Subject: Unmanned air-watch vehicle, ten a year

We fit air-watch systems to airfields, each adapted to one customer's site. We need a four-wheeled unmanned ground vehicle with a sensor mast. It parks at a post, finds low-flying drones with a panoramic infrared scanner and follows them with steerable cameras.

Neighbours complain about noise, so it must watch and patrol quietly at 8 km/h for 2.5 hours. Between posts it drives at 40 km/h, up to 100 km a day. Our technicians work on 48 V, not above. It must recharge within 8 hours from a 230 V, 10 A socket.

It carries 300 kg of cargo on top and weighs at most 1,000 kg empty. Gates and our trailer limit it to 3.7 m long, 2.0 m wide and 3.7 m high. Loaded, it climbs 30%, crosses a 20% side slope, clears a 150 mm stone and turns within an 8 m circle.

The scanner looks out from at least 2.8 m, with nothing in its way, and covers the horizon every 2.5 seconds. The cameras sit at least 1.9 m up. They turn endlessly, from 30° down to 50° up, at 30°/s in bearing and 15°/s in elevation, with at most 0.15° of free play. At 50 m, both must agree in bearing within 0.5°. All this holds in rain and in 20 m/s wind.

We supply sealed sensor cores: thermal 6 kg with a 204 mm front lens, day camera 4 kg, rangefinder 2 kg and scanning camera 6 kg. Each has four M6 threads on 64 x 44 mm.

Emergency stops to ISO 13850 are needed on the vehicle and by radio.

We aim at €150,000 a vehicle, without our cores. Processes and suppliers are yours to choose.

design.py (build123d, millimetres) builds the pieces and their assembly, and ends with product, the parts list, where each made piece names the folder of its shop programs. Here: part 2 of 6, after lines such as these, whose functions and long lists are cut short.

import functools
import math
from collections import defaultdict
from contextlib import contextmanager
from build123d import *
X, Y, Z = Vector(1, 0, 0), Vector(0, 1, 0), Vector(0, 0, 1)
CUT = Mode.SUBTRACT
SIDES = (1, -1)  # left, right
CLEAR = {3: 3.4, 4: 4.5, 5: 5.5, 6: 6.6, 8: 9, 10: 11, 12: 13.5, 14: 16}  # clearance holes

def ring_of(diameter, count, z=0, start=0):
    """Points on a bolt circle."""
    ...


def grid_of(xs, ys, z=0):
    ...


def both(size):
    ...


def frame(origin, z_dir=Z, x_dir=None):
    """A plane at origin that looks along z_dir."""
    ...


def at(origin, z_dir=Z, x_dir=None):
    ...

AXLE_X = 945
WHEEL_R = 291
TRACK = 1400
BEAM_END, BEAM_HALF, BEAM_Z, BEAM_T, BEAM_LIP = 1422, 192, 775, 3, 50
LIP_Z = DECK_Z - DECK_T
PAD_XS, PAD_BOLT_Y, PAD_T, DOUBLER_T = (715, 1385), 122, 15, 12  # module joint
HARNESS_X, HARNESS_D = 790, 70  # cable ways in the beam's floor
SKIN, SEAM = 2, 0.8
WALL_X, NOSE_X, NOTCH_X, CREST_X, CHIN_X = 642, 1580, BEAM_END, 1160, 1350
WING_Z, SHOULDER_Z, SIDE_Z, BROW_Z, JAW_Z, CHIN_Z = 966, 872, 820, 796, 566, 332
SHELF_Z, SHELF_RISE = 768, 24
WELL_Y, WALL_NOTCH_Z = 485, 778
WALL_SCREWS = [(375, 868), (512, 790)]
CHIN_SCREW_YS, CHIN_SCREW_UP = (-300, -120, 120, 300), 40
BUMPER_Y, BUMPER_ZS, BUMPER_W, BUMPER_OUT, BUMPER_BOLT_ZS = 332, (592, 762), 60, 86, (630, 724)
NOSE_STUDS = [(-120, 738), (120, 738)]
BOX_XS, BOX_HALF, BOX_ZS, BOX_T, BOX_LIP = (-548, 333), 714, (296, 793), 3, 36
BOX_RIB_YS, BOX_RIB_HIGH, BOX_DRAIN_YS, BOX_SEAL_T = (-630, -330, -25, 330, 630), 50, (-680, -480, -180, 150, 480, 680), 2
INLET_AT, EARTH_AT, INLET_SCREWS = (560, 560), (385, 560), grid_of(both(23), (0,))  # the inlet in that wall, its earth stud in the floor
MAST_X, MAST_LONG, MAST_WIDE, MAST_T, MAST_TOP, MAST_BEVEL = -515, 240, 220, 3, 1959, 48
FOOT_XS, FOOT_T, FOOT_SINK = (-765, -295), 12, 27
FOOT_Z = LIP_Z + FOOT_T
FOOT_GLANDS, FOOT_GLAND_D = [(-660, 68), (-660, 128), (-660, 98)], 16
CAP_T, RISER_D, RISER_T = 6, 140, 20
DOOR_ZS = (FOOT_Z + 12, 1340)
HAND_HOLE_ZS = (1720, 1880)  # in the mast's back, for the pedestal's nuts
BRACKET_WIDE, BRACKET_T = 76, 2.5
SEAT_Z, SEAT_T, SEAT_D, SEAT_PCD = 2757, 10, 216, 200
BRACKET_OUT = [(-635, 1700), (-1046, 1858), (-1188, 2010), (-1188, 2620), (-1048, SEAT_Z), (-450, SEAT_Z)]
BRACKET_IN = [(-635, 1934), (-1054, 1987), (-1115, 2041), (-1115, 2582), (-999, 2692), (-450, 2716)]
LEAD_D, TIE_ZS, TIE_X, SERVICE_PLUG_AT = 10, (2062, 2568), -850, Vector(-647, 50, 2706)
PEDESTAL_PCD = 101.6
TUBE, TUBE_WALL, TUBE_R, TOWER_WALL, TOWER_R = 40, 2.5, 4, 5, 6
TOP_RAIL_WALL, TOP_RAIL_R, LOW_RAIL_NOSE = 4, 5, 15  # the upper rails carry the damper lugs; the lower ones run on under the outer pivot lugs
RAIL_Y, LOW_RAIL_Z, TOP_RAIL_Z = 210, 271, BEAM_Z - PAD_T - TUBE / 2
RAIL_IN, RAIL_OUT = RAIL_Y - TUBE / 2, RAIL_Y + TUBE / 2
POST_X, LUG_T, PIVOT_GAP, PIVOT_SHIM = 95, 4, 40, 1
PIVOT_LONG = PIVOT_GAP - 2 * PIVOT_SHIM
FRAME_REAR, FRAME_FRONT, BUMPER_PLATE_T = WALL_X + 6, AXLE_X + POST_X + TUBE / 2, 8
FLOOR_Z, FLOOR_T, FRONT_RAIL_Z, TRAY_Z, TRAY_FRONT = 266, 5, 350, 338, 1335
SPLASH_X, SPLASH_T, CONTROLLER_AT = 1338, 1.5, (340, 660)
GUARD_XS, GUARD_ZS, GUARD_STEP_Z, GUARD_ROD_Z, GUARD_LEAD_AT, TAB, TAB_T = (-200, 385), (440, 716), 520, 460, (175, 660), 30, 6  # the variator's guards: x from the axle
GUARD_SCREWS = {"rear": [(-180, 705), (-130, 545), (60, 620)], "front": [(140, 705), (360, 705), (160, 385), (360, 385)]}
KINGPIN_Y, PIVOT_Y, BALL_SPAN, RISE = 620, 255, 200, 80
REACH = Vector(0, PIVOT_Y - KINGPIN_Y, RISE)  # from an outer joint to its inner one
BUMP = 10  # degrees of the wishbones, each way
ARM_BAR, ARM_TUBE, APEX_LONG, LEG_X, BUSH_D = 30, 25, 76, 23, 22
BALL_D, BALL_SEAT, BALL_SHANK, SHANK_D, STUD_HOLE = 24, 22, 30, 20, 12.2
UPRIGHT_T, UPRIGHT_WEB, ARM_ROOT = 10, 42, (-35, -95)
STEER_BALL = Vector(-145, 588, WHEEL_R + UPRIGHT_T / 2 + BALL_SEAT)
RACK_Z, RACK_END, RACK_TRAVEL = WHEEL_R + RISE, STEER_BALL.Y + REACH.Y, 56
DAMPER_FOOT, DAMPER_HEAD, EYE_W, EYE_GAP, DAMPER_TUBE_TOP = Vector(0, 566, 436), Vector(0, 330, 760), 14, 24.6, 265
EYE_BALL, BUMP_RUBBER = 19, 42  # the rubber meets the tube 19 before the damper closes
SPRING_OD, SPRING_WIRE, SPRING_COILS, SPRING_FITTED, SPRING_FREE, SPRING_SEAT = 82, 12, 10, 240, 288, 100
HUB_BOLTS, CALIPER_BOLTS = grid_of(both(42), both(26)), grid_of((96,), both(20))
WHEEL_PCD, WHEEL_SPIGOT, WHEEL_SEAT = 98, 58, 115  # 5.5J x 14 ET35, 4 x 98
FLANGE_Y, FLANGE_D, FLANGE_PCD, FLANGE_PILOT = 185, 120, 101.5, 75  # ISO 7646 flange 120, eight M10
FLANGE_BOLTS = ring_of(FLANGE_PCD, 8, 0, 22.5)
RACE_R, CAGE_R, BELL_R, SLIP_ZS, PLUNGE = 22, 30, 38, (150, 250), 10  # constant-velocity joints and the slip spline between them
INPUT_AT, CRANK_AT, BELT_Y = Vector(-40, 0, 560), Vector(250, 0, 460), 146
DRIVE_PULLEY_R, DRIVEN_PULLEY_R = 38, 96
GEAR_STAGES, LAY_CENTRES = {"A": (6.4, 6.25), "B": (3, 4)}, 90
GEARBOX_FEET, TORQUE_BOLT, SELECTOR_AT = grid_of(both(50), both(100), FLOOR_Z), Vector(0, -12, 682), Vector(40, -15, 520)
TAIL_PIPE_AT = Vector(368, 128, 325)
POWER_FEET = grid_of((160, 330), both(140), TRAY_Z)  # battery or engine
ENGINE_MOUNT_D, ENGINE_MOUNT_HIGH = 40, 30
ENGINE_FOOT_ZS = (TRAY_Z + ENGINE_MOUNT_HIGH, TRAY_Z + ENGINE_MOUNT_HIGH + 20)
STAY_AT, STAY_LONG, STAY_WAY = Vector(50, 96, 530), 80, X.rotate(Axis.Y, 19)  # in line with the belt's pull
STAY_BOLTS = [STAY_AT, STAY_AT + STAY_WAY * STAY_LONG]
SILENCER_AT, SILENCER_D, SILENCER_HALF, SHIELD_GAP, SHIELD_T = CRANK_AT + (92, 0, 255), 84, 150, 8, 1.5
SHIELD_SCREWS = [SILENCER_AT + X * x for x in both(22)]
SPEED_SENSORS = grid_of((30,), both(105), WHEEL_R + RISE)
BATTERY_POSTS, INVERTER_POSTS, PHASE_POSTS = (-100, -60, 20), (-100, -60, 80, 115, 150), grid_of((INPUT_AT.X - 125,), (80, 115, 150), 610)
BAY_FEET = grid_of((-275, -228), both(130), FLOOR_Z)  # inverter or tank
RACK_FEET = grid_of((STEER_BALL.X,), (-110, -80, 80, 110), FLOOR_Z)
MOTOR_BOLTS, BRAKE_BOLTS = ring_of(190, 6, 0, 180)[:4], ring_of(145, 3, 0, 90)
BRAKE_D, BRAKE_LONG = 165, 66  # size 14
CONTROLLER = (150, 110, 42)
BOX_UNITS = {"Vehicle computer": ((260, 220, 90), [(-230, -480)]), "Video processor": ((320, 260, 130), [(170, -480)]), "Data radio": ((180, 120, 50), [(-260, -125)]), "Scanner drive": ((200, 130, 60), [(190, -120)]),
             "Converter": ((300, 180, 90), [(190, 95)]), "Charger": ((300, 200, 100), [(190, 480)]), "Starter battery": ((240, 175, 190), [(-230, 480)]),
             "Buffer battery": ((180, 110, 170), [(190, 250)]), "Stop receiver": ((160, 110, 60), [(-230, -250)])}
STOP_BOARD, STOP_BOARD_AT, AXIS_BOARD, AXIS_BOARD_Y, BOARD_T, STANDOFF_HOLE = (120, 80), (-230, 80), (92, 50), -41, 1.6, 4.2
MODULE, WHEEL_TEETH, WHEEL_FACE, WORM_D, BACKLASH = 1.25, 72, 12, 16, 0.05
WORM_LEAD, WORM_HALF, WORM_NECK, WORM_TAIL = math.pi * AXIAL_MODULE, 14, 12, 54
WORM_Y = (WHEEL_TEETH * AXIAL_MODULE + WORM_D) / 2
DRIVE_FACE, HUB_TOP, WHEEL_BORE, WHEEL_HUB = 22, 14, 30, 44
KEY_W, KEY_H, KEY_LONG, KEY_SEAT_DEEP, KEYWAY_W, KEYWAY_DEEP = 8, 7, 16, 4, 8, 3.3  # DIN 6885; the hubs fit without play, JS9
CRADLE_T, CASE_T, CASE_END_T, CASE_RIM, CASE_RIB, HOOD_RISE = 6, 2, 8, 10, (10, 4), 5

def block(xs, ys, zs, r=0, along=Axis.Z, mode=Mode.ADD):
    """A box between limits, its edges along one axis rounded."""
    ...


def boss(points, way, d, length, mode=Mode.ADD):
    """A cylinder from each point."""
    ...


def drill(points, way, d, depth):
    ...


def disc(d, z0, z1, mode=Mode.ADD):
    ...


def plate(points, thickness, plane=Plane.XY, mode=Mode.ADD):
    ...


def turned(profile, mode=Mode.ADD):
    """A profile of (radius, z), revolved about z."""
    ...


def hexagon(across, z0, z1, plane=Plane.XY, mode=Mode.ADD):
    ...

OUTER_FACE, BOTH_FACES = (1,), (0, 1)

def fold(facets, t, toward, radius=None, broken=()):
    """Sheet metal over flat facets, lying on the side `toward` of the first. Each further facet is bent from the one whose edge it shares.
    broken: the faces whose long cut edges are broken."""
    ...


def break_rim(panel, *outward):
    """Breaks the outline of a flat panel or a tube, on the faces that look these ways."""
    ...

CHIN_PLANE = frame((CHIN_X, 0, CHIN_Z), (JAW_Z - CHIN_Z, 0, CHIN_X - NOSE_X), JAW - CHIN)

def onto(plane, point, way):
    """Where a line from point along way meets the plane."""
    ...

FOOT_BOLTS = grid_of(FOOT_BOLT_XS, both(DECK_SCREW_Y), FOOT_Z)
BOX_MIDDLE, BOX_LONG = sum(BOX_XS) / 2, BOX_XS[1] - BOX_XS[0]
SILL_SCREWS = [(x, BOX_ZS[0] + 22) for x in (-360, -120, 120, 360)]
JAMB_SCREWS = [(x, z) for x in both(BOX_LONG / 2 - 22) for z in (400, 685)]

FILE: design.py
def make_beam_seal():
    """Its back presses on the beam's side, and the cover's edge slides into its slot."""
    y, low, high = BEAM_HALF, BOX_ZS[1] - BOX_SEAL_T, BOX_ZS[1] + SKIN
    with BuildPart() as seal:
        plate([(y - 0.5, low), (y + 20, low), (y + 20, BOX_ZS[1] + 0.3), (y + 4, BOX_ZS[1] + 0.3), (y + 4, high - 0.3), (y + 16, high - 0.3), (y + 16, high + 1), (y - 0.5, high + 5)],
              BOX_LONG, Plane.YZ.offset(-BOX_LONG / 2))
    return seal.part


def make_wall_seal():
    """Lies on a wall's top edge, under the cover; drawn about the wall's middle plane."""
    with BuildPart() as seal:
        block(both(BOX_T / 2), (BEAM_HALF + 20, BOX_HALF - 8), (BOX_ZS[1] - BOX_SEAL_T, BOX_ZS[1] + 1))
    return seal.part


def make_mains_inlet():
    with BuildPart() as inlet:
        block(both(30), both(20), (0, 40), 6)
        disc(28, -14, 0)
        drill(INLET_SCREWS, Z, 4, 11)
    return inlet.part


def make_box_cover(broken=BOTH_FACES):
    lines = [[Vector(x, y, z) for x in both(BOX_LONG / 2)] for y, z in ((BOX_HALF, BOX_ZS[0]), (BOX_HALF, BOX_ZS[1]), (BEAM_HALF + 5, BOX_ZS[1]))]
    with BuildPart() as cover:
        fold([a + b[::-1] for a, b in zip(lines, lines[1:])], SKIN, Y, broken=broken)
        drill([(x, BOX_HALF, z) for x, z in SILL_SCREWS + JAMB_SCREWS], Y, 7.5, SKIN)
    return cover.part


def make_console():
    """The radio hand console: joystick under a guard hoop, keys and a stop button."""
    with BuildPart() as console:
        block(both(78), both(140), (0, 48), 10)
        chamfer(console.edges().group_by(Axis.Z)[-1], 4)
        boss(grid_of((-45, -15, 15, 45), (-110, -80, -50), 48), Z, 16, 4)
        boss([(0, -5, 48)], Z, 34, 14)
        with BuildPart(Plane.XY, mode=Mode.PRIVATE) as stick:
            turned([(0, 48), (26, 48), (24, 60), (16, 62), (17, 72), (7, 78), (7, 92), (14, 104), (17, 142, 8), (0, 146)])
        with Locations((0, 75, 0)):
            add(stick.part)
        with BuildLine() as hoop:
            FilletPolyline((-66, 110, 40), (-66, 110, 205), (66, 110, 205), (66, 110, 40), radius=62)
        with BuildSketch(frame((-66, 110, 40))):
            Circle(6)
        sweep(path=hoop.line)
    return console.part


# ---------------------------------------------------------------- mast and bracket

MAST_FRONT, MAST_BACK = MAST_X - MAST_LONG / 2, MAST_X + MAST_LONG / 2
DOOR_SCREWS = [Vector(MAST_FRONT, y, z) for y in both(80) for z in (DOOR_ZS[0] + 25, DOOR_ZS[1] - 25)]
HAND_HOLE_SCREWS = [Vector(MAST_BACK, y, z) for y in both(68) for z in HAND_HOLE_ZS]
SEAT_BOLTS = ring_of(SEAT_PCD, 4, 0, 45)
PEDESTAL_BOLTS = ring_of(PEDESTAL_PCD, 4, 0, 45)


def mast_side(y):
    back, eave = MAST_BACK - MAST_T, MAST_TOP - MAST_BEVEL
    return [(back, y, FOOT_Z), (back, y, eave), (back - 8, y, eave), (back - 8, y, eave + 8 + MAST_T), (MAST_BACK - MAST_BEVEL + 3, y, MAST_TOP - 3), (MAST_BACK - MAST_BEVEL - 4, y, MAST_TOP), (MAST_FRONT + MAST_T, y, MAST_TOP), (MAST_FRONT + MAST_T, y, FOOT_Z)]


def make_mast():
    """The back and the right side of the mast."""
    left, right = (mast_side(s * (MAST_WIDE / 2 - MAST_T)) for s in SIDES)
    with BuildPart() as mast:
        fold([[Vector(p) + Y * (MAST_T / 2) for p in left[:2]] + right[1::-1], right], MAST_T, X, broken=OUTER_FACE)
        block((MAST_BACK - MAST_T, MAST_BACK), both(55), HAND_HOLE_ZS, 40, Axis.X, CUT)
        drill(HAND_HOLE_SCREWS, -X, 5.4, MAST_T)
    return mast.part


def make_hand_hole_cover():
    with BuildPart() as cover:
        block((MAST_BACK, MAST_BACK + MAST_T), both(82), (HAND_HOLE_ZS[0] - 15, HAND_HOLE_ZS[1] + 15), 12, Axis.X)
        drill(HAND_HOLE_SCREWS, X, 5, MAST_T)
    return cover.part


def make_mast_side():
    with BuildPart() as side:
        fold([mast_side(MAST_WIDE / 2 - MAST_T)], MAST_T, Y, broken=OUTER_FACE)
    return side.part


def make_mast_front():
    with BuildPart() as front:
        block((MAST_FRONT, MAST_FRONT + MAST_T), both(MAST_WIDE / 2), (FOOT_Z, MAST_TOP))
        block((MAST_FRONT, MAST_FRONT + MAST_T), both(55), (DOOR_ZS[0] + 60, DOOR_ZS[1] - 50), 40, Axis.X, CUT)
        drill(DOOR_SCREWS, X, 5.4, MAST_T)
        break_rim(front, -X)
    return front.part


def make_mast_rib():
    """Leads the bracket's moment from the mast's front into its sides."""
    with BuildPart() as rib:
        block((MAST_FRONT + MAST_T, MAST_FRONT + 70), both(MAST_WIDE / 2 - MAST_T), both(MAST_T / 2), 5)
    return rib.part


def make_mast_door():
    with BuildPart() as door:
        block((MAST_FRONT - MAST_T, MAST_FRONT), both(MAST_WIDE / 2 - 2), DOOR_ZS, 4, Axis.X)
        drill(DOOR_SCREWS, -X, 5, MAST_T)
        break_rim(door, -X)
    return door.part


def make_mast_foot():
    with BuildPart() as foot:
        block(FOOT_XS, both(BEAM_HALF - 2), (LIP_Z, FOOT_Z), 10)
        with Locations(*FOOT_BOLTS):
            CounterSinkHole(CLEAR[12] / 2, FOOT_SINK / 2, counter_sink_angle=90)
        block((MAST_FRONT + 30, MAST_BACK - 30), both(MAST_WIDE / 2 - 30), (LIP_Z, FOOT_Z), 30, mode=CUT)
        drill([(x, y, LIP_Z) for x, y in FOOT_GLANDS], Z, FOOT_GLAND_D, FOOT_T)
        break_rim(foot, Z)
    return foot.part


def make_mast_cap():
    section = [(MAST_FRONT - 4, MAST_TOP), (MAST_BACK - MAST_BEVEL, MAST_TOP), (MAST_BACK + 1, MAST_TOP - MAST_BEVEL - 1)]
    lines = [[Vector(x, y, z) for y in both(MAST_WIDE / 2 + 5)] for x, z in section]
    with BuildPart() as cap:
        fold([a + b[::-1] for a, b in zip(lines, lines[1:])], CAP_T, Z)
        drill([(MAST_X, 0, MAST_TOP)], Z, 50, CAP_T)
        drill([p + (MAST_X, 0, MAST_TOP) for p in PEDESTAL_BOLTS], Z, 7, CAP_T)
    return cap.part


def make_mast_riser():
    with BuildPart() as riser:
        disc(RISER_D - 6, 0, RISER_T)
        Hole(30)
        drill(PEDESTAL_BOLTS, Z, 7, RISER_T)
    return riser.part


def make_bracket_cheek(broken=True):
    with BuildPart() as cheek:
        plate(BRACKET_OUT + BRACKET_IN[::-1], BRACKET_T, Plane.XZ.offset(-BRACKET_T / 2))
        if broken:
            break_rim(cheek, Y, -Y)
    return cheek.part


def bracket_strip(path, toward):
    points = [Vector(x, 0, z) for x, z in path]
    way = (points[1] - points[0]).normalized()
    points[0] += way * max(0, BRACKET_T * toward.Z * way.Z / -way.X)  # the square end touches the mast with one edge
    lines = [[p + Y * y for y in both(BRACKET_WIDE / 2 - BRACKET_T)] for p in points]
    with BuildPart() as strip:
        fold([a + b[::-1] for a, b in zip(lines, lines[1:])], BRACKET_T, toward)
    return strip.part


def make_bracket_outer_strip():
    root, knee = (Vector(x, 0, z) for x, z in BRACKET_OUT[:2])
    way = (knee - root).normalized()
    with BuildPart() as strip:
        add(bracket_strip(BRACKET_OUT, Z))
        drill([root + way * 12], Y.cross(way), 10, BRACKET_T)  # drains the bracket at its lowest point
    return strip.part


def make_bracket_inner_strip():
    return bracket_strip(BRACKET_IN, -Z)


def make_bracket_end():
    x, low = BRACKET_IN[-1]
    with BuildPart() as end:
        block((x, x + BRACKET_T), both(BRACKET_WIDE / 2), (low, SEAT_Z), 2, Axis.X)
    return end.part


def cable_tie(deep):
    """Shut round the bracket and the cable on its left cheek."""
    def loop(grow):
        x, y = deep / 2 + grow, BRACKET_WIDE / 2 + grow
        return [(-x, -y), (x, -y), (x, y), (4, y + LEAD_D + 1), (-4, y + LEAD_D + 1), (-x, y)]
    with BuildPart() as tie:
        plate(loop(1.3), 4.8, Plane.XY.offset(-2.4))
        block((deep / 2, deep / 2 + 6), (-BRACKET_WIDE / 2, 8 - BRACKET_WIDE / 2), both(4))
        plate(loop(0), 10, Plane.XY.offset(-5), CUT)
    return tie.part


LEG_DEEP = BRACKET_IN[2][0] - BRACKET_OUT[2][0]
ARM_DEEP = SEAT_Z - onto(Plane.YZ.offset(TIE_X - 3), BRACKET_IN[-1], Vector(BRACKET_IN[-1]) - Vector(BRACKET_IN[-2])).Y


def make_long_cable_tie():
    return cable_tie(LEG_DEEP)


def make_short_cable_tie():
    return cable_tie(ARM_DEEP)


def make_tie_mount():
    with BuildPart() as mount:
        block(both(14), both(14), (0, 2), 2)
        block(both(6), both(6), (0, 6), 1)
        block(both(6), both(2.7), (2, 4), mode=CUT)
        block(both(2.7), both(6), (2, 4), mode=CUT)
    return mount.part


def grommet(hole, bore, wall, lip=2):
    """For a hole in a wall that lies on z = 0."""
    with BuildPart() as rubber:
        turned([(bore / 2, -2), (hole / 2 + lip, -2, 1), (hole / 2 + lip, 0), (hole / 2, 0), (hole / 2, wall), (hole / 2 + lip, wall), (hole / 2 + lip, wall + 2, 1), (bore / 2, wall + 2)])
    return rubber.part


def make_lamp_grommet():
    return grommet(24, 14, SKIN)


def make_lead_grommet():
    return grommet(10, 5.5, SKIN, 1.25)


def make_sealing_grommet():
    """Its sleeve leads the cable on through the hood."""
    with BuildPart() as rubber:
        add([grommet(10, 3, CASE_T, 1.25), ring(3, 9.5, CASE_T, HOOD_RISE + CASE_T + 4)])
    return rubber.part


def make_harness_grommet():
    return grommet(HARNESS_D, HARNESS_D - 5, BEAM_T)


def make_mast_grommet():
    return grommet(FOOT_GLAND_D, LEAD_D + 0.5, FOOT_T)


def make_service_plug():
    with BuildPart() as plug:
        turned([(0, 0), (5, 0), (9, -10), (13, -12), (13, -34, 2), (0, -34)])
    return plug.part


def make_scanner_seat():
    with BuildPart() as seat:
        with BuildSketch():
            Circle(SEAT_D / 2)
            with Locations(*SEAT_BOLTS):
                Circle(26)
        extrude(amount=SEAT_T)
        drill(SEAT_BOLTS, Z, CLEAR[8], SEAT_T)
    return seat.part


def make_seat_gusset():
    with BuildPart() as gusset:
        plate([(0, 0), (66, 0), (66, -8), (6, -38), (0, -38)], 5, Plane.YZ.offset(-2.5))
    return gusset.part


# ---------------------------------------------------------------- module frame

POST_LONG = TOP_RAIL_Z - LOW_RAIL_Z - TUBE
BUMPER_PLATE_X = NOSE_X - BUMPER_PLATE_T
STRUT_FOOT = onto(Plane.XY.offset(FRONT_RAIL_Z + TUBE / 2), CHIN_PLANE.offset(-6 - TUBE / 2).origin, CHIN_PLANE.x_dir)
STRUT_LONG = (BUMPER_PLATE_X - STRUT_FOOT.X) / CHIN_PLANE.x_dir.X
STRUT_SLOPE = CHIN_PLANE.x_dir.get_angle(X)
FRONT_RAIL_LONG = onto(CHIN_PLANE.offset(-6), Z * FRONT_RAIL_Z, X).X - FRAME_FRONT


def tube(length, mitres=(0, 0), wall=TUBE_WALL, r=TUBE_R):
    """Square tube along z, its ends mitred toward x."""
    with BuildPart() as bar:
        with BuildSketch(Plane.XY.offset(-TUBE)):
            RectangleRounded(TUBE, TUBE, r)
            RectangleRounded(TUBE - 2 * wall, TUBE - 2 * wall, r - wall, mode=CUT)
        extrude(amount=length + 2 * TUBE)
        split(bisect_by=frame((0, 0, 0), Z.rotate(Axis.Y, -mitres[0])), keep=Keep.TOP)
        split(bisect_by=frame((0, 0, length), Z.rotate(Axis.Y, -mitres[1])), keep=Keep.BOTTOM)
    return bar.part


def make_lower_rail():
    with BuildPart() as rail:
        add(tube(FRAME_FRONT + LOW_RAIL_NOSE - FRAME_REAR))
        break_rim(rail, Z, -Z)
    return rail.part


def make_front_rail():
    return tube(FRONT_RAIL_LONG, (0, 90 - STRUT_SLOPE))


def make_upper_rail():
    return tube(BUMPER_PLATE_X - FRAME_REAR - TUBE, wall=TOP_RAIL_WALL, r=TOP_RAIL_R)


def make_post():
    return tube(POST_LONG)


def make_cross_tube():
    return tube(2 * (WELL_Y - 5))


def make_tower_tube():
    return tube(2 * RAIL_IN, wall=TOWER_WALL, r=TOWER_R)


def make_torque_lug():
    """Straddles the tower tube, and holds the gearbox's top against the axle's torque."""
    low, half = TOP_RAIL_Z - TUBE / 2, TUBE / 2 + 0.5
    edge = [(half, low, 2), (half, low + 30), (35, low + 30, 4), (35, low - 8, 10), (18, TORQUE_BOLT.Z - 20, 12)]
    with BuildPart() as lug:
        plate(edge + [(-x, *rest) for x, *rest in edge[::-1]], 6)
        with Locations((0, TORQUE_BOLT.Z)):
            Hole(CLEAR[12] / 2)
    return lug.part


def make_strut():
    return tube(STRUT_LONG, (90 - STRUT_SLOPE, -STRUT_SLOPE))


def make_floor_plate():
    with BuildPart() as floor:
        block((FRAME_REAR - AXLE_X, FRAME_FRONT - AXLE_X), both(RAIL_IN), (FLOOR_Z - FLOOR_T, FLOOR_Z))
        drill(GEARBOX_FEET, -Z, CLEAR[10], FLOOR_T)
        drill(BAY_FEET + RACK_FEET, -Z, CLEAR[8], FLOOR_T)
        break_rim(floor, -Z)
    return floor.part


def make_power_tray():
    with BuildPart() as tray:
        block((FRAME_FRONT - AXLE_X, TRAY_FRONT - AXLE_X), both(RAIL_IN), (TRAY_Z - FLOOR_T, TRAY_Z))
        drill(POWER_FEET, -Z, CLEAR[10], FLOOR_T)
        block((TAIL_PIPE_AT.X - 20, TRAY_FRONT), [TAIL_PIPE_AT.Y + y for y in both(20)], (TRAY_Z - FLOOR_T, TRAY_Z), 12, mode=CUT)
        break_rim(tray, -Z)
    return tray.part


def make_beam_pad():
    with BuildPart() as pad:
        block(both(20), both(RAIL_OUT - 6), (-PAD_T, 0))
        drill(grid_of((0,), both(PAD_BOLT_Y)), -Z, 14, PAD_T)
    return pad.part


def make_bumper_plate():
    with BuildPart() as front:
        block((BUMPER_PLATE_X, NOSE_X), both(BUMPER_Y + 38), (JAW_Z + 3, SHELF_Z - 4), 8, Axis.X)
        block((BUMPER_PLATE_X, NOSE_X), both(RAIL_IN - 20), (JAW_Z + 33, SHELF_Z - 54), 25, Axis.X, CUT)
        drill([(NOSE_X, y, z) for y in both(BUMPER_Y) for z in BUMPER_BOLT_ZS], -X, 8, BUMPER_PLATE_T)
        drill([(NOSE_X, y, z) for y, z in NOSE_STUDS], -X, 7, BUMPER_PLATE_T)
    return front.part


def make_chin_bar():
    with BuildPart() as bar:
        block(both(20), both(340), (-6, 0), 4)
        drill(grid_of((0,), CHIN_SCREW_YS), -Z, 6, 6)
    return bar.part


def make_wing_bracket():
    (y0, z0), (y1, z1) = WALL_SCREWS
    low = TOP_RAIL_Z - 12
    with BuildPart() as bracket:
        plate([(y0 - 22, low, 5), (y1 - 40, low, 5), (y1 + 20, z1 - 15, 10), (y1 + 20, z1 + 15, 10), (y0 + 10, z0 + 20, 10), (y0 - 22, z0 + 20, 10)], 6, Plane.XY.offset(-3))
        with Locations(*WALL_SCREWS):
            Hole(3)
    return bracket.part


def make_splash_panel(broken=True):
    with BuildPart() as panel:
        plate([(RAIL_OUT, 335), (390, 335, 8), (512, 526), (602, 672, 8), (602, 756, 8), (RAIL_OUT, 756)], SPLASH_T, Plane.XY.offset(-SPLASH_T / 2))
        with Locations(*[p + Vector(CONTROLLER_AT) for p in unit_feet(CONTROLLER)]):
            Hole(CLEAR[6] / 2)
        if broken:
            break_rim(panel, Z, -Z)
    return panel.part


def make_guard_tab():
    with BuildPart() as tab:
        block(both(TAB / 2), both(TAB / 2), (-TAB_T, 0), 3)
        Hole(3)
    return tab.part


def belt_guard(corners, screws):
    """Shuts the left wheel well off from the variator; drawn flat in (x, z)."""
    plate([(x, z, 4) for x, z in corners], SKIN)
    with Locations(*screws):
        Hole(7.5 / 2)


def make_rear_belt_guard():
    (low, high), x = GUARD_ZS, GUARD_XS[0]
    inner, outer = (POST_X + dx for dx in both(PIVOT_GAP / 2 + LUG_T + 3))
    with BuildPart() as guard:
        belt_guard([(x, GUARD_ROD_Z), (-outer, GUARD_ROD_Z), (-outer, GUARD_STEP_Z), (-inner, GUARD_STEP_Z), (-inner, low), (inner, low), (inner, GUARD_STEP_Z), (POST_X - 1, GUARD_STEP_Z), (POST_X - 1, high), (x, high)], GUARD_SCREWS["rear"])
    return guard.part


def make_front_belt_guard(broken=True):
    low, high, x, outer = FRONT_RAIL_Z + 10, GUARD_ZS[1], GUARD_XS[1], POST_X + PIVOT_GAP / 2 + LUG_T + 3
    with BuildPart() as guard:
        belt_guard([(outer, low), (x, low), (x, high), (POST_X + 1, high), (POST_X + 1, GUARD_STEP_Z), (outer, GUARD_STEP_Z)], GUARD_SCREWS["front"])
        with Locations(GUARD_LEAD_AT):
            Hole(5)
        if broken:
            break_rim(guard, Z, -Z)
    return guard.part


def make_heat_shield():
    """Stands between the silencer and the cables that pass it."""
    half, (x0, x1), top = SILENCER_HALF + SHIELD_GAP, (SILENCER_AT.X + x for x in both(SILENCER_D / 2 + SHIELD_GAP)), SILENCER_AT.Z + SILENCER_D / 2 + SHIELD_GAP
    roof = [Vector(x0, half, top), Vector(x1, half, top), Vector(x1, -half, top), Vector(x0, -half, top)]
    with BuildPart() as shield:
        fold([roof, *([a, b, b - Z * 115, a - Z * 115] for a, b in zip(roof, roof[1:]))], SHIELD_T, Z)
        drill([p - Y * RAIL_IN for p in SHIELD_SCREWS], Y, 7.5, 2 * RAIL_IN)
    return shield.part


def make_pivot_lug():
    low, high = (WHEEL_R + RISE + z for z in both(BALL_SPAN / 2))
    step, (under, over) = LOW_RAIL_Z + TUBE / 2 + 4, (FRONT_RAIL_Z + z for z in both(TUBE / 2 + 0.5))
    with BuildPart() as lug:
        plate([(RAIL_OUT, low - 18), (PIVOT_Y + 18, low - 18, 14), (PIVOT_Y + 18, low + 18, 14), (RAIL_OUT + 20, low + 52, 20), (RAIL_OUT + 20, high - 52, 20),
               (PIVOT_Y + 18, high - 18, 14), (PIVOT_Y + 18, high + 18, 14), (RAIL_Y, high + 44, 4), (RAIL_Y, over), (RAIL_OUT + 0.5, over, 2), (RAIL_OUT + 0.5, under, 2), (RAIL_Y, under),
               (RAIL_Y, step, 4), (RAIL_OUT, step, 2)], LUG_T, Plane.XY.offset(-LUG_T / 2))
        with Locations((PIVOT_Y, low), (PIVOT_Y, high)):
            Hole(10.5 / 2)
    return lug.part


def make_tower_lug():
    y, z = DAMPER_HEAD.Y, DAMPER_HEAD.Z
    low, top = (TOP_RAIL_Z + dz for dz in both(TUBE / 2))
    with BuildPart() as lug:
        plate([(130, top), (RAIL_OUT, top, 2), (RAIL_OUT, low), (y + 18, z - 16, 14), (y + 18, z + 20, 14), (RAIL_OUT - 14, top + 46, 10), (BEAM_HALF + 4, top + 12, 12), (130, top + 12, 4)], 6, Plane.XY.offset(-3))
        with Locations((y, z)):
            Hole(10.5 / 2)
    return lug.part


# ---------------------------------------------------------------- suspension

APEX_Y = KINGPIN_Y - BALL_SHANK - ARM_BAR / 2
LEG_RUN = Vector(POST_X - LEG_X, PIVOT_Y + ARM_BAR - APEX_Y, RISE)  # from the apex to an eye
LEG_MITRE = LEG_RUN.get_angle(-Y)
DAMPER_LONG = (DAMPER_HEAD - DAMPER_FOOT).length
UPPER_PIVOT = Vector(0, PIVOT_Y, WHEEL_R + BALL_SPAN / 2 + RISE)
STROKE = [(DAMPER_HEAD - UPPER_PIVOT - (DAMPER_FOOT - UPPER_PIVOT).rotate(Axis.X, angle)).length - DAMPER_LONG for angle in (BUMP, -BUMP)]
TRACK_ROD_LONG = REACH.length - 2 * BALL_SHANK
WEB_OUT = UPRIGHT_WEB + UPRIGHT_T


def make_wishbone_leg():
    slant = Z.rotate(Axis.Y, -LEG_MITRE)
    with BuildPart() as leg:
        disc(ARM_TUBE, -ARM_TUBE, LEG_RUN.length + ARM_TUBE)
        Hole(ARM_TUBE / 2 - TUBE_WALL)
        split(bisect_by=frame((0, 0, 0), slant), keep=Keep.TOP)
        split(bisect_by=frame((0, 0, LEG_RUN.length), slant), keep=Keep.BOTTOM)
    return leg.part


def make_wishbone_eye():
    with BuildPart() as eye:
        Box(ARM_BAR, ARM_BAR, PIVOT_LONG - 4)
        Hole(BUSH_D / 2)
    return eye.part


def make_wishbone_apex():
    with BuildPart() as apex:
        Box(ARM_BAR, ARM_BAR, APEX_LONG)
        drill([(-ARM_BAR / 2, 0, 0)], X, SHANK_D, ARM_BAR)
    return apex.part


def make_damper_lug():
    y, z = DAMPER_FOOT.Y, DAMPER_FOOT.Z
    foot = WHEEL_R + (BALL_SPAN + ARM_BAR) / 2
    with BuildPart() as lug:
        plate([(APEX_Y - 15, foot), (APEX_Y + 15, foot), (y + 16, z + 16, 12), (y - 16, z + 16, 12), (y - 16, z - 10, 10)], 6, Plane.XY.offset(-3))
        with Locations((y, z)):
            Hole(10.5 / 2)
    return lug.part


def make_pivot_bush():
    """One half, pressed into each end of the eye; the flanges take the thrust of driving and of braking."""
    end, seat = PIVOT_LONG / 2 - 0.2, PIVOT_LONG / 2 - 2
    with BuildPart() as bush:
        disc(BUSH_D + 0.08, 0.5, seat)
        disc(28, seat, end)
        Hole(16.1 / 2)
    return bush.part


def make_pivot_sleeve():
    return ring(10.2, 16, *both(PIVOT_LONG / 2))


def make_pivot_shim():
    """Peeled to what the welded fork leaves beside the sleeve, 0 to 2."""
    return ring(10.2, 28, 0, PIVOT_SHIM)


def make_ball_joint_housing():
    """The ball's centre is the origin; the stud points along z and the shank along x."""
    with BuildPart() as housing:
        turned([(0, -17), (18, -17, 6), (18, 6, 2), (0, 6)])
        boss([(13, 0, 0)], X, SHANK_D - 2, 10)
        hexagon(24, 21, BALL_SHANK, frame((0, 0, 0), X))  # the lock nut, by which toe and camber are set, is drawn as one with it
        boss([(BALL_SHANK, 0, 0)], X, SHANK_D, 26)
        Sphere(BALL_D / 2 + 0.05, mode=CUT)
    return housing.part


def make_ball_stud():
    with BuildPart() as stud:
        Sphere(BALL_D / 2)
        turned([(0, 8), (6, 8), (6, BALL_SEAT - 5), (10, BALL_SEAT - 2), (10, BALL_SEAT), (6, BALL_SEAT), (6, 48), (0, 48)])
    return stud.part


def make_upright():
    """z runs outward from the kingpin; the same piece serves both sides."""
    half = BALL_SPAN / 2 - BALL_SEAT - UPRIGHT_T
    root = lambda y: [(-60, y, UPRIGHT_WEB), (60, y, UPRIGHT_WEB)]
    ear = [(60, 44, UPRIGHT_WEB), (112, 34, UPRIGHT_WEB), (112, -34, UPRIGHT_WEB), (60, -44, UPRIGHT_WEB)]
    tail = [(-60, -44, UPRIGHT_WEB), (ARM_ROOT[1], -14, UPRIGHT_WEB), (ARM_ROOT[1], 14, UPRIGHT_WEB), (-60, 44, UPRIGHT_WEB)]  # behind the steering arm
    flange = lambda y: root(y) + [(60, y, -2), (30, y, -19), (-30, y, -19), (-60, y, -2)]
    with BuildPart() as upright:
        fold([root(half) + ear + root(-half)[::-1] + tail, flange(half), flange(-half)], UPRIGHT_T, Z, 2 * UPRIGHT_T)
        drill([(0, -BALL_SPAN / 2, 0)], Y, STUD_HOLE, BALL_SPAN)
        with Locations(*HUB_BOLTS, *CALIPER_BOLTS):
            Hole(CLEAR[10] / 2)
        disc(62.4, UPRIGHT_WEB, WEB_OUT, CUT)
    return upright.part


def make_steering_arm():
    x, y = STEER_BALL.X, STEER_BALL.Y - KINGPIN_Y
    with BuildPart() as arm:
        plate([(ARM_ROOT[0], UPRIGHT_WEB), (ARM_ROOT[1], UPRIGHT_WEB), (x - 20, y + 12, 14), (x - 12, y - 22, 14), (-62, 2, 20), (ARM_ROOT[0], 30, 6)], UPRIGHT_T, Plane.XY.offset(-UPRIGHT_T / 2))
        with Locations((x, y)):
            Hole(STUD_HOLE / 2)
    return arm.part


def make_track_rod():
    with BuildPart() as rod:
        disc(28, 0, TRACK_ROD_LONG)
        disc(SHANK_D, 0, 36, CUT)
        disc(SHANK_D, TRACK_ROD_LONG - 36, TRACK_ROD_LONG, CUT)
    return rod.part


def damper_eye(z):
    """The outer race of a spherical bearing."""
    boss([(-EYE_W / 2, 0, z)], X, 28, EYE_W)
    drill([(-EYE_GAP / 2, 0, z)], X, 16, EYE_GAP)
    with Locations(at(Z * z, X)):
        Sphere(EYE_BALL / 2 + 0.03, mode=CUT)


def make_damper_ball():
    """With its spacers, which the bolt clamps between the lugs."""
    with BuildPart() as ball:
        Sphere(EYE_BALL / 2)
        disc(14.5, *both(EYE_GAP / 2 - 0.04))
        Hole(10.05 / 2)
    return ball.part


def make_damper_tube():
    with BuildPart() as damper:
        turned([(0, 8), (10, 8), (10, 34), (22.5, 44), (22.5, DAMPER_TUBE_TOP), (0, DAMPER_TUBE_TOP)])
        damper_eye(0)
        disc(40, 180 + STROKE[0], 196 + STROKE[1], CUT)
        disc(14.1, 200, DAMPER_TUBE_TOP, CUT)
    return damper.part


def make_spring_perch():
    with BuildPart() as perch:
        turned([(22.5, SPRING_SEAT - 8), (43, SPRING_SEAT - 6), (43, SPRING_SEAT), (28.5, SPRING_SEAT), (28.5, SPRING_SEAT + 10), (22.5, SPRING_SEAT + 10)])
        drill(ring_of(88, 8, SPRING_SEAT), -Z, 6, 8)
    return perch.part


def make_damper_rod():
    seat = SPRING_SEAT + SPRING_FITTED
    with BuildPart() as rod:
        turned([(0, 180), (19.95, 180), (19.95, 196), (7, 196), (7, seat - 10), (28.5, seat - 10), (28.5, seat), (43, seat), (43, seat + 6), (10, seat + 12), (10, DAMPER_LONG - 8), (0, DAMPER_LONG - 8)])
        damper_eye(DAMPER_LONG)
    return rod.part


def make_bump_stop():
    top = SPRING_SEAT + SPRING_FITTED - 10
    return ring(13.6, 40, top - BUMP_RUBBER, top)


def make_road_spring():
    return ring(SPRING_OD - 2 * SPRING_WIRE, SPRING_OD, 0, SPRING_FITTED)


def spline(z0, z1, play=0, mode=Mode.ADD):
    """ISO 14, 6 x 21 x 25."""
    with BuildSketch(Plane.XY.offset(z0), mode=Mode.PRIVATE) as section:
        Circle((21 + play) / 2)
        for angle in (0, 60, 120):
            Rectangle(24.5 + play, 5 + play, rotation=angle)
    extrude(section.sketch, z1 - z0, mode=mode)


def make_hub_housing():
    with BuildPart() as housing:
        block(both(54), both(40), (WEB_OUT, WEB_OUT + 14), 12)
        disc(62, UPRIGHT_WEB + 2, WEB_OUT)
        disc(76, WEB_OUT, 99.9)
        Hole(44.1 / 2)
        with Locations(*HUB_BOLTS):
            Hole(5)
    return housing.part

def make_hub_spindle():
    face = WHEEL_SEAT - 6
    with BuildPart() as spindle:
        turned([(0, 40), (26, 40), (26, 43.9), (22, 43.9), (22, 100), (40, 100), (40, 95), (62, 95), (62, face), (WHEEL_SPIGOT / 2, face), (WHEEL_SPIGOT / 2, 128), (24, 128), (24, face), (0, face)])
        spline(40, face, 0.1, CUT)
        drill(ring_of(WHEEL_PCD, 4, face), -Z, 12, 14)
    return spindle.part


def make_brake_disc():
    with BuildPart() as rotor:
        turned([(29.2, WHEEL_SEAT), (70, WHEEL_SEAT), (70, 86), (120, 86), (120, 76), (64, 76), (64, WHEEL_SEAT - 6), (29.2, WHEEL_SEAT - 6)])
        drill(ring_of(WHEEL_PCD, 4, WHEEL_SEAT), -Z, CLEAR[12], 6)
    return rotor.part


def make_brake_caliper():
    with BuildPart() as caliper:
        block((82, 138), both(42), (WEB_OUT, 104), 14)
        boss([(118, 0, WEB_OUT + 3)], Z, 48, 48)
        disc(244, 75.6, 86.4, CUT)
        drill([p + Z * WEB_OUT for p in CALIPER_BOLTS], Z, 10, 16)
    return caliper.part


def joint_bell():
    """The outer race of a constant-velocity joint: its centre is the origin, and it opens toward -z. The balls and their tracks are not drawn"""
    with BuildPart(mode=Mode.PRIVATE) as bell:
        Sphere(BELL_R)
        split(bisect_by=Plane.XY.offset(-10), keep=Keep.TOP)
        disc(44, 24, 40)
        Sphere(CAGE_R + 0.05, mode=CUT)
    add(bell.part)


def make_joint_cage():
    with BuildPart() as cage:
        Sphere(CAGE_R)
        Sphere(RACE_R + 0.05, mode=CUT)
        disc(2 * BELL_R, -7, 7, Mode.INTERSECT)
    return cage.part


def make_joint_boot():
    """On the shaft, which runs along z; its wide end lies on the bell."""
    folds = [(38, 22), (30, 31), (34, 38), (24, 46), (28, 53), (18, 61), (21, 67), (15, 73)]
    with BuildPart() as boot:
        turned([(BELL_R + 0.1, -2), (BELL_R + 3, -2), (BELL_R + 3, 8), *folds, (15, 82), (12.4, 82), (12.4, 72), *[(r - 2.5, z) for r, z in folds[-2::-1]], (BELL_R + 0.1, 8)])
    return boot.part


def make_stub_axle():
    with BuildPart() as stub:
        joint_bell()
        spline(40, WHEEL_SEAT - 9)
        disc(20, WHEEL_SEAT - 9, WHEEL_SEAT + 20)
    return stub.part


def make_half_shaft():
    with BuildPart() as shaft:
        Sphere(RACE_R)
        disc(25, 0, SLIP_ZS[0] - PLUNGE - 6)
        disc(34, SLIP_ZS[0] - PLUNGE - 6, SLIP_ZS[0] - PLUNGE)
        spline(SLIP_ZS[0] - PLUNGE, SLIP_ZS[1])
        disc(28, SLIP_ZS[1] - 3, SLIP_ZS[1])  # its stop ring
    return shaft.part


def make_slip_sleeve():
    with BuildPart() as sleeve:
        with Locations(Z * REACH.length):
            Sphere(RACE_R)
        turned([(0, SLIP_ZS[0]), (19, SLIP_ZS[0]), (19, SLIP_ZS[1] + 18), (12.5, SLIP_ZS[1] + 28), (12.5, REACH.length), (0, REACH.length)])
        spline(*SLIP_ZS, 0.1, CUT)
        disc(29, SLIP_ZS[1] - 3 - PLUNGE, SLIP_ZS[1] + PLUNGE, CUT)
    return sleeve.part


def make_drive_flange():
    back = PIVOT_Y - FLANGE_Y
    with BuildPart() as flange:
        joint_bell()
        turned([(0, 36), (22, 36), (22, back - 8), (FLANGE_D / 2, back - 8), (FLANGE_D / 2, back), (FLANGE_PILOT / 2 - 0.02, back), (FLANGE_PILOT / 2 - 0.02, back + 1.5), (FLANGE_PILOT / 2 - 0.5, back + 2), (0, back + 2)])
        drill([p + Z * back for p in FLANGE_BOLTS], -Z, 10.2, 8)
    return flange.part


# ---------------------------------------------------------------- wheels


def make_wheel():
    """A pressed steel wheel, 5.5J x 14; z runs outward from its middle plane."""
    seat = WHEEL_SEAT - (TRACK / 2 - KINGPIN_Y)
    with BuildPart() as wheel:
        turned([(195, 81), (195, 70), (178, 70), (178, 44), (162, 34), (162, -8), (178, -26), (178, -70), (195, -70), (195, -81), (191, -81), (189, -74, 3), (174, -74, 5), (174, -28), (158, -10), (158, 36, 6), (174, 46, 6), (174, 74, 6), (189, 74, 3), (191, 81)])
        turned([(29.1, seat), (72, seat), (92, seat + 22, 20), (116, seat + 20, 20), (159, seat - 12), (159, seat - 6), (118, seat + 24, 22), (90, seat + 26, 22), (70, seat + 5, 8), (34, seat + 5), (33, seat + 12), (29.1, seat + 12)])
        for point in ring_of(272, 18, seat + 8):
            way = (Z + Vector(point.X, point.Y).normalized() * 0.72).normalized()
            drill([point - way * 7], way, 29, 14)
        drill(ring_of(WHEEL_PCD, 4, seat), Z, CLEAR[12], 6)
    return wheel.part


def make_tyre():
    """175/65 R14."""
    outside = [(178, 70), (195, 70), (200, 79), (236, 91, 70), (WHEEL_R - 2, 78, 24), (WHEEL_R, 44), (WHEEL_R - 7, 43), (WHEEL_R - 7, 37), (WHEEL_R, 36), (WHEEL_R, 17), (WHEEL_R - 7, 16), (WHEEL_R - 7, 10), (WHEEL_R, 9)]
    inside = [(276, 62), (236, 78), (198, 60), (178, 58)]
    other = lambda line: [(r, -z, *radius) for r, z, *radius in line[::-1]]
    with BuildPart() as tyre:
        turned(inside + outside + other(outside) + other(inside))
        with Locations((0, 0, 70), (0, 0, -70)):
            with PolarLocations(WHEEL_R, 48, 360 / 96):
                Box(24, 5, 40, mode=CUT)  # shoulder grooves
    return tyre.part


# ---------------------------------------------------------------- bought drives and electrics


def belt_outline(plane, wheels, grow=0):
    """The area that a belt encloses round two wheels (x, y, radius)."""
    (a, ra), (b, rb) = ((Vector(x, y), r + grow) for x, y, r in wheels)
    spread = math.degrees(math.acos((ra - rb) / (b - a).length))
    way = (b - a).normalized()
    up, down = way.rotate(Axis.Z, spread), way.rotate(Axis.Z, -spread)
    with BuildSketch(plane, mode=Mode.PRIVATE) as area:
        with BuildLine():
            ThreePointArc(a + up * ra, a - way * ra, a + down * ra)
            Line(a + down * ra, b + down * rb)
            ThreePointArc(b + down * rb, b + way * rb, b + up * rb)
            Line(b + up * rb, a + up * ra)
        make_face()
    return area.sketch


OUTPUT_AT = Z * RACK_Z
LAYSHAFT_AT = INPUT_AT + (OUTPUT_AT - INPUT_AT).normalized() * LAY_CENTRES
FIRST_STAGE, FINAL_STAGE = (-28, -2), (2, 30)  # where the gears lie across the case


def pitch_circles(end):
    """Pinion and wheel of the first stage, and of the final one."""
    return [2 * centres * share / (1 + ratio) for centres, ratio in zip((LAY_CENTRES, (OUTPUT_AT - LAYSHAFT_AT).length), GEAR_STAGES[end]) for share in (1, ratio)]


def make_gearbox_case(end):
    output, motor_face, room = OUTPUT_AT, frame(INPUT_AT + Y * 50, Y), [(0, RACK_Z, 91), (INPUT_AT.X, INPUT_AT.Z, 72)]
    with BuildPart() as case:
        extrude(belt_outline(Plane.XZ, room, 6), 50, both=True)
        boss([output - Y * 90], Y, 140, 180)
        boss([output - Y * (FLANGE_Y - 14.1)], Y, 72, 2 * (FLANGE_Y - 14.1))
        boss([motor_face.origin], -Y, 212, 8)
        block(both(68), both(118), (FLOOR_Z, FLOOR_Z + 18), 14)
        block(both(50), both(48), (FLOOR_Z, FLOOR_Z + 50))
        block(both(18), both(TORQUE_BOLT.Y), (INPUT_AT.Z, TORQUE_BOLT.Z + 18), 12, Axis.Y)
        boss([INPUT_AT - Y * 50], Y, BRAKE_D, 19)
        boss([SELECTOR_AT], X, 44, 50)
        boss(SPEED_SENSORS, X, 16, 20)
        if end == "B":
            boss([STAY_AT], -Y, 28, 50)
            drill([STAY_AT], -Y, 10, 22)
        drill([TORQUE_BOLT], Y, 12, 24)
        extrude(belt_outline(Plane.XZ, room), 31, both=True, mode=CUT)
        drill([output], Y, 110, 82)
        drill([LAYSHAFT_AT - Y * 44], Y, 24.1, 88)
        drill([output - Y * FLANGE_Y], Y, 40.1, 2 * FLANGE_Y)
        drill([INPUT_AT - Y * 50], Y, 30.1, 100)
        drill(GEARBOX_FEET, Z, 10, 18)
        drill([motor_face.from_local_coords(p) for p in MOTOR_BOLTS], -Y, CLEAR[8], 8)
        drill([frame(INPUT_AT - Y * 50, -Y).from_local_coords(p) for p in BRAKE_BOLTS], Y, 8, 16)
    return case.part


def make_gearbox_output():
    with BuildPart() as output:
        turned([(0, 0.5), (20, 0.5), (20, FLANGE_Y - 14), (FLANGE_D / 2, FLANGE_Y - 14), (FLANGE_D / 2, FLANGE_Y), (0, FLANGE_Y)])
        disc(FLANGE_PILOT, FLANGE_Y - 2.5, FLANGE_Y, CUT)
        drill([p + Z * FLANGE_Y for p in FLANGE_BOLTS], -Z, 10, 14)
    return output.part


def make_gearbox_differential(end):
    with BuildPart() as cage:
        disc(pitch_circles(end)[3] - 0.2, *FINAL_STAGE)
        turned([(0, FINAL_STAGE[1]), (52, FINAL_STAGE[1]), (52, 81.9, 20), (0, 81.9)])
        Hole(20)
    return cage.part


def make_gearbox_layshaft(end):
    _, wheel, pinion, _ = pitch_circles(end)
    with BuildPart() as shaft:
        disc(24, *both(43.9))
        disc(wheel - 0.2, *FIRST_STAGE)
        disc(pinion, *FINAL_STAGE)
    return shaft.part


def make_gearbox_input(end):
    with BuildPart() as shaft:
        disc(30, -52, FIRST_STAGE[0] - 1)
        disc(pitch_circles(end)[0], FIRST_STAGE[0] - 1, FIRST_STAGE[1] + 1)
        disc(30, FIRST_STAGE[1] + 1, BELT_Y - 26)
        spline(-85, -52)
        spline(BELT_Y - 26, BELT_Y + 25)
        disc(10, BELT_Y, BELT_Y + 25, CUT)
    return shaft.part


def make_traction_stator():
    with BuildPart() as motor:
        turned([(15.5, 50), (106, 50), (106, 62), (115, 66), (115, 170), (100, 182), (0, 182), (0, 174), (95, 174), (95, 70), (15.5, 70)])
        with Locations((0, 0, 118)):
            with PolarLocations(115, 30):
                Box(14, 12, 110, mode=CUT)  # cooling ribs
        drill([p + Z * 50 for p in MOTOR_BOLTS], Z, 8, 16)
        boss([frame(INPUT_AT, Y).to_local_coords(p) for p in PHASE_POSTS], X, 22, 32)
    return motor.part


def make_traction_rotor():
    with BuildPart() as rotor:
        disc(188, 70.1, 173.9)
        disc(30.1, 70, BELT_Y - 26, CUT)
        spline(BELT_Y - 26, 174, 0.1, CUT)
    return rotor.part


def make_parking_brake():
    with BuildPart() as brake:
        turned([(22, 0), (BRAKE_D / 2, 0), (BRAKE_D / 2, BRAKE_LONG, 3), (22, BRAKE_LONG), (22, 21), (64, 21), (64, 9), (22, 9)])
        drill(BRAKE_BOLTS, Z, CLEAR[8], BRAKE_LONG)
    return brake.part


def make_parking_brake_rotor():
    with BuildPart() as rotor:
        disc(124, 9.1, 20.9)
        disc(42, 2, 32)
        spline(2, 32, 0.1, CUT)
    return rotor.part


def make_diesel_engine():
    x, z = CRANK_AT.X, CRANK_AT.Z
    with BuildPart() as engine:
        for foot in POWER_FEET[::2]:
            block((foot.X - 18, foot.X + 18), both(162), ENGINE_FOOT_ZS, 12)
        block((x - 100, x + 100), both(108), (TRAY_Z + 10, z), 36, Axis.Y)  # sump
        block((x - 108, x + 108), (-135, 108), (ENGINE_FOOT_ZS[0] + 2, z + 105), 36, Axis.Y)  # crankcase
        block((STAY_BOLTS[1].X - 14, x - 100), (STAY_AT.Y - 26, STAY_AT.Y), [STAY_BOLTS[1].Z + dz for dz in both(14)], 8, Axis.Y)
        boss([CRANK_AT - Y * 182], Y, 224, 50)  # flywheel, with the alternator in it, and fan
        boss([(x, -68, z + 100), (x, 42, z + 100)], Z, 88, 130)
        for fin in range(7):
            block((x - 66, x + 66), (-128, 102), (z + 118 + 15 * fin, z + 123 + 15 * fin), 24)
        block((x - 70, x + 70), (-130, 104), (z + 225, z + 300), 20, Axis.Y)  # head and rocker cover
        boss([(x + 98, -150, z + 150)], Y, 70, 150)  # starter
        boss([SILENCER_AT - Y * SILENCER_HALF], Y, SILENCER_D, 2 * SILENCER_HALF)
        for side in SIDES:
            posts = [p + Y * side * (SILENCER_HALF + SHIELD_GAP) for p in SHIELD_SCREWS]
            boss(posts, Y * -side, 14, SHIELD_GAP)
            drill(posts, Y * -side, 6, 13)
        boss([TAIL_PIPE_AT], Z, 30, z + 255 - TAIL_PIPE_AT.Z)  # the tail pipe ends under the tray
        boss([(x - 88, -150, z + 255)], Y, 90, 170)  # air filter
        drill([CRANK_AT - Y * 120], Y, 36.1, 230)
        drill([p + Z * ENGINE_MOUNT_HIGH for p in POWER_FEET], Z, 10, 20)
        drill(STAY_BOLTS[1:], -Y, 10, 22)
    return engine.part


def make_engine_mount():
    """A bonded rubber mount: a stud above, a tapped plate below."""
    with BuildPart() as mount:
        disc(ENGINE_MOUNT_D, 0, ENGINE_MOUNT_HIGH)
        disc(10, ENGINE_MOUNT_HIGH, ENGINE_MOUNT_HIGH + 18)
        disc(10, 0, 12, CUT)
    return mount.part


def make_engine_stay():
    """Takes the belt's pull, so that the mounts need not. Its rubber bushes are drawn as one with it"""
    eyes = grid_of((0, STAY_LONG), (0,))
    with BuildPart() as stay:
        boss(eyes, Z, 28, 16)
        block((0, STAY_LONG), both(7), (3, 13))
        drill(eyes, Z, 10.2, 16)
    return stay.part


def make_crankshaft():
    with BuildPart() as shaft:
        disc(36, -119.9, BELT_Y - 26)
        spline(BELT_Y - 26, BELT_Y + 25)
        disc(10, BELT_Y, BELT_Y + 25, CUT)
    return shaft.part


def variator_pulley(groove, rim):
    with BuildPart() as pulley:
        turned([(0, -26), (rim - 20, -26), (rim, -23), (rim, -20), (groove, -14), (groove, 14), (rim, 20), (rim, 23), (rim - 20, 26), (0, 26)])
        spline(-26, 26, 0.1, CUT)
    return pulley.part


def make_drive_pulley():
    return variator_pulley(DRIVE_PULLEY_R, 88)


def make_driven_pulley():
    return variator_pulley(DRIVEN_PULLEY_R, 110)


def belt(wheels, width, thickness):
    with BuildPart() as band:
        extrude(belt_outline(Plane.XY, wheels, thickness), width / 2, both=True)
        extrude(belt_outline(Plane.XY, wheels), width / 2, both=True, mode=CUT)
    return band.part


def make_variator_belt():
    return belt([(INPUT_AT.X, INPUT_AT.Z, DRIVEN_PULLEY_R), (CRANK_AT.X, CRANK_AT.Z, DRIVE_PULLEY_R)], 28, 12)


def make_traction_battery():
    with BuildPart() as battery:
        block((122, 386), both(165), (TRAY_Z, 744), 14)
        block((118, 390), both(169), (724, 756), 16)
        boss(grid_of((122,), BATTERY_POSTS, 695), -X, 26, 14)
        drill(POWER_FEET, Z, 10, 20)
    return battery.part


def make_inverter():
    with BuildPart() as inverter:
        block((-300, -208), both(160), (FLOOR_Z, 520), 10)
        for y in range(-140, 141, 20):
            block((-325, -300), (y - 2, y + 2), (FLOOR_Z + 20, 510))
        boss(grid_of((-250,), (*INVERTER_POSTS, 30), 520), Z, 22, 14)
        drill(BAY_FEET, Z, 8, 20)
    return inverter.part


def make_fuel_tank():
    with BuildPart() as tank:
        block((-360, -208), both(180), (FLOOR_Z, 660))
        fillet(tank.edges(), 12)
        boss([(-328, 145, 625)], Y + Z, 54, 80)  # the filler leans out from under the beam
        boss([(-240, -140, 655)], Z, 14, 20)
        drill(BAY_FEET, Z, 8, 20)
    return tank.part


def make_steering_rack_housing():
    x = STEER_BALL.X
    with BuildPart() as housing:
        boss([(x, -130, RACK_Z)], Y, 46, 260)
        for y in both(95):
            block((x - 14, x + 14), (y - 28, y + 28), (FLOOR_Z, RACK_Z), 6)
        boss([(x - 17, -20, RACK_Z - 30)], Z, 62, 80)
        boss([(x - 17, -20, RACK_Z + 40)], Z, 72, 110)  # servo motor
        drill([(x, -130, RACK_Z)], Y, 26.1, 260)
        drill(RACK_FEET, Z, 8, 20)
    return housing.part


def make_steering_rack_bar():
    stop = 130 + RACK_TRAVEL
    with BuildPart() as bar:
        boss([(0, -stop, 0)], Y, 26, 2 * stop)
        for side in SIDES:
            boss([(0, side * stop, 0)], Y * side, 34, 10)
        block(both(12), both(RACK_END + 14), both(UPRIGHT_T / 2), 10)
        with Locations(*grid_of((0,), both(RACK_END))):
            Hole(STUD_HOLE / 2)
    return bar.part


def unit_feet(size):
    return grid_of(both(size[0] / 2 - 15), both(size[1] / 2 - 15))


def sealed_unit(size, ribs=True):
    """A sealed case on z = 0, with four M6 feet and two sockets on top."""
    long, wide, high = size
    with BuildPart() as case:
        block(both(long / 2), both(wide / 2), (0, high), 8)
        if ribs:
            with Locations((20, 0, high)):
                with GridLocations(0, 16, 1, int(wide / 16) - 1):
                    Box(long - 60, 9, 20, mode=CUT)
        boss(grid_of((25 - long / 2,), both(25), high), Z, 22, 12)
        drill(unit_feet(size), Z, 6, 14)
    return case.part


def make_axle_controller():
    return sealed_unit(CONTROLLER)


def make_vehicle_computer():
    return sealed_unit(BOX_UNITS["Vehicle computer"][0])


def make_video_processor():
    return sealed_unit(BOX_UNITS["Video processor"][0])


def make_data_radio():
    return sealed_unit(BOX_UNITS["Data radio"][0])


def make_scanner_drive():
    return sealed_unit(BOX_UNITS["Scanner drive"][0])


def make_converter():
    return sealed_unit(BOX_UNITS["Converter"][0])


def make_charger():
    return sealed_unit(BOX_UNITS["Charger"][0])


def make_starter_battery():
    return sealed_unit(BOX_UNITS["Starter battery"][0], ribs=False)


def make_buffer_battery():
    return sealed_unit(BOX_UNITS["Buffer battery"][0], ribs=False)


def make_stop_receiver():
    return sealed_unit(BOX_UNITS["Stop receiver"][0], ribs=False)


def board_holes(size):
    return grid_of(both(size[0] / 2 - 4), both(size[1] / 2 - 4))


def board(size):
    with BuildPart() as laminate:
        block(both(size[0] / 2), both(size[1] / 2), (0, BOARD_T))
        drill(board_holes(size), Z, 3.2, BOARD_T)
    return laminate.part


def make_stop_board():
    return board(STOP_BOARD)


def make_axis_board():
    return board(AXIS_BOARD)


# ---------------------------------------------------------------- worm drive

AXIS_BOARD_HOLES = [p + Y * AXIS_BOARD_Y for p in board_holes(AXIS_BOARD)]
WORM_TIP, WORM_ROOT = WORM_D / 2 + MODULE, WORM_D / 2 - 1.25 * MODULE
FLANK = math.tan(math.radians(20))
WORM_GAP = WORM_LEAD / 2 - 2.5 * MODULE * FLANK  # width of the groove's floor
KEY_Z = 5
WHEEL_BORE_PROFILE = [(WHEEL_BORE / 2 + 0.5, -WHEEL_FACE / 2), (WHEEL_BORE / 2, 0.5 - WHEEL_FACE / 2), (WHEEL_BORE / 2, HUB_TOP - 0.5), (WHEEL_BORE / 2 + 0.5, HUB_TOP)]


def keyway(bore, z0, z1, side=1):
    block((0, side * (bore / 2 + KEYWAY_DEEP)), both(KEYWAY_W / 2), (z0, z1), mode=CUT)


def key_seat(d, z):
    with BuildSketch(frame((d / 2 - KEY_SEAT_DEEP, 0, z), X, Z), mode=Mode.PRIVATE) as slot:
        SlotOverall(KEY_LONG, KEY_W)
    extrude(slot.sketch, 6, mode=CUT)


def wheel_flank(radius, z, side):
    """The angle from the middle of a tooth gap to the flank that the worm leaves, at that radius and height."""
    reaches = []
    for turn in (math.radians(step / 4) for step in range(-80, 81)):
        r = math.hypot(WORM_Y - radius * math.cos(turn), z)
        if r < WORM_TIP + 0.3 * MODULE:
            flank = side * (WORM_LEAD / 4 + BACKLASH / 2 + (WORM_D / 2 - r) * FLANK) + WORM_LEAD * math.asin(z / r) / math.tau
            reaches.append(side * (turn - (radius * math.sin(turn) - flank) / (WORM_Y - WORM_D / 2)))
    return side * math.degrees(max(reaches))
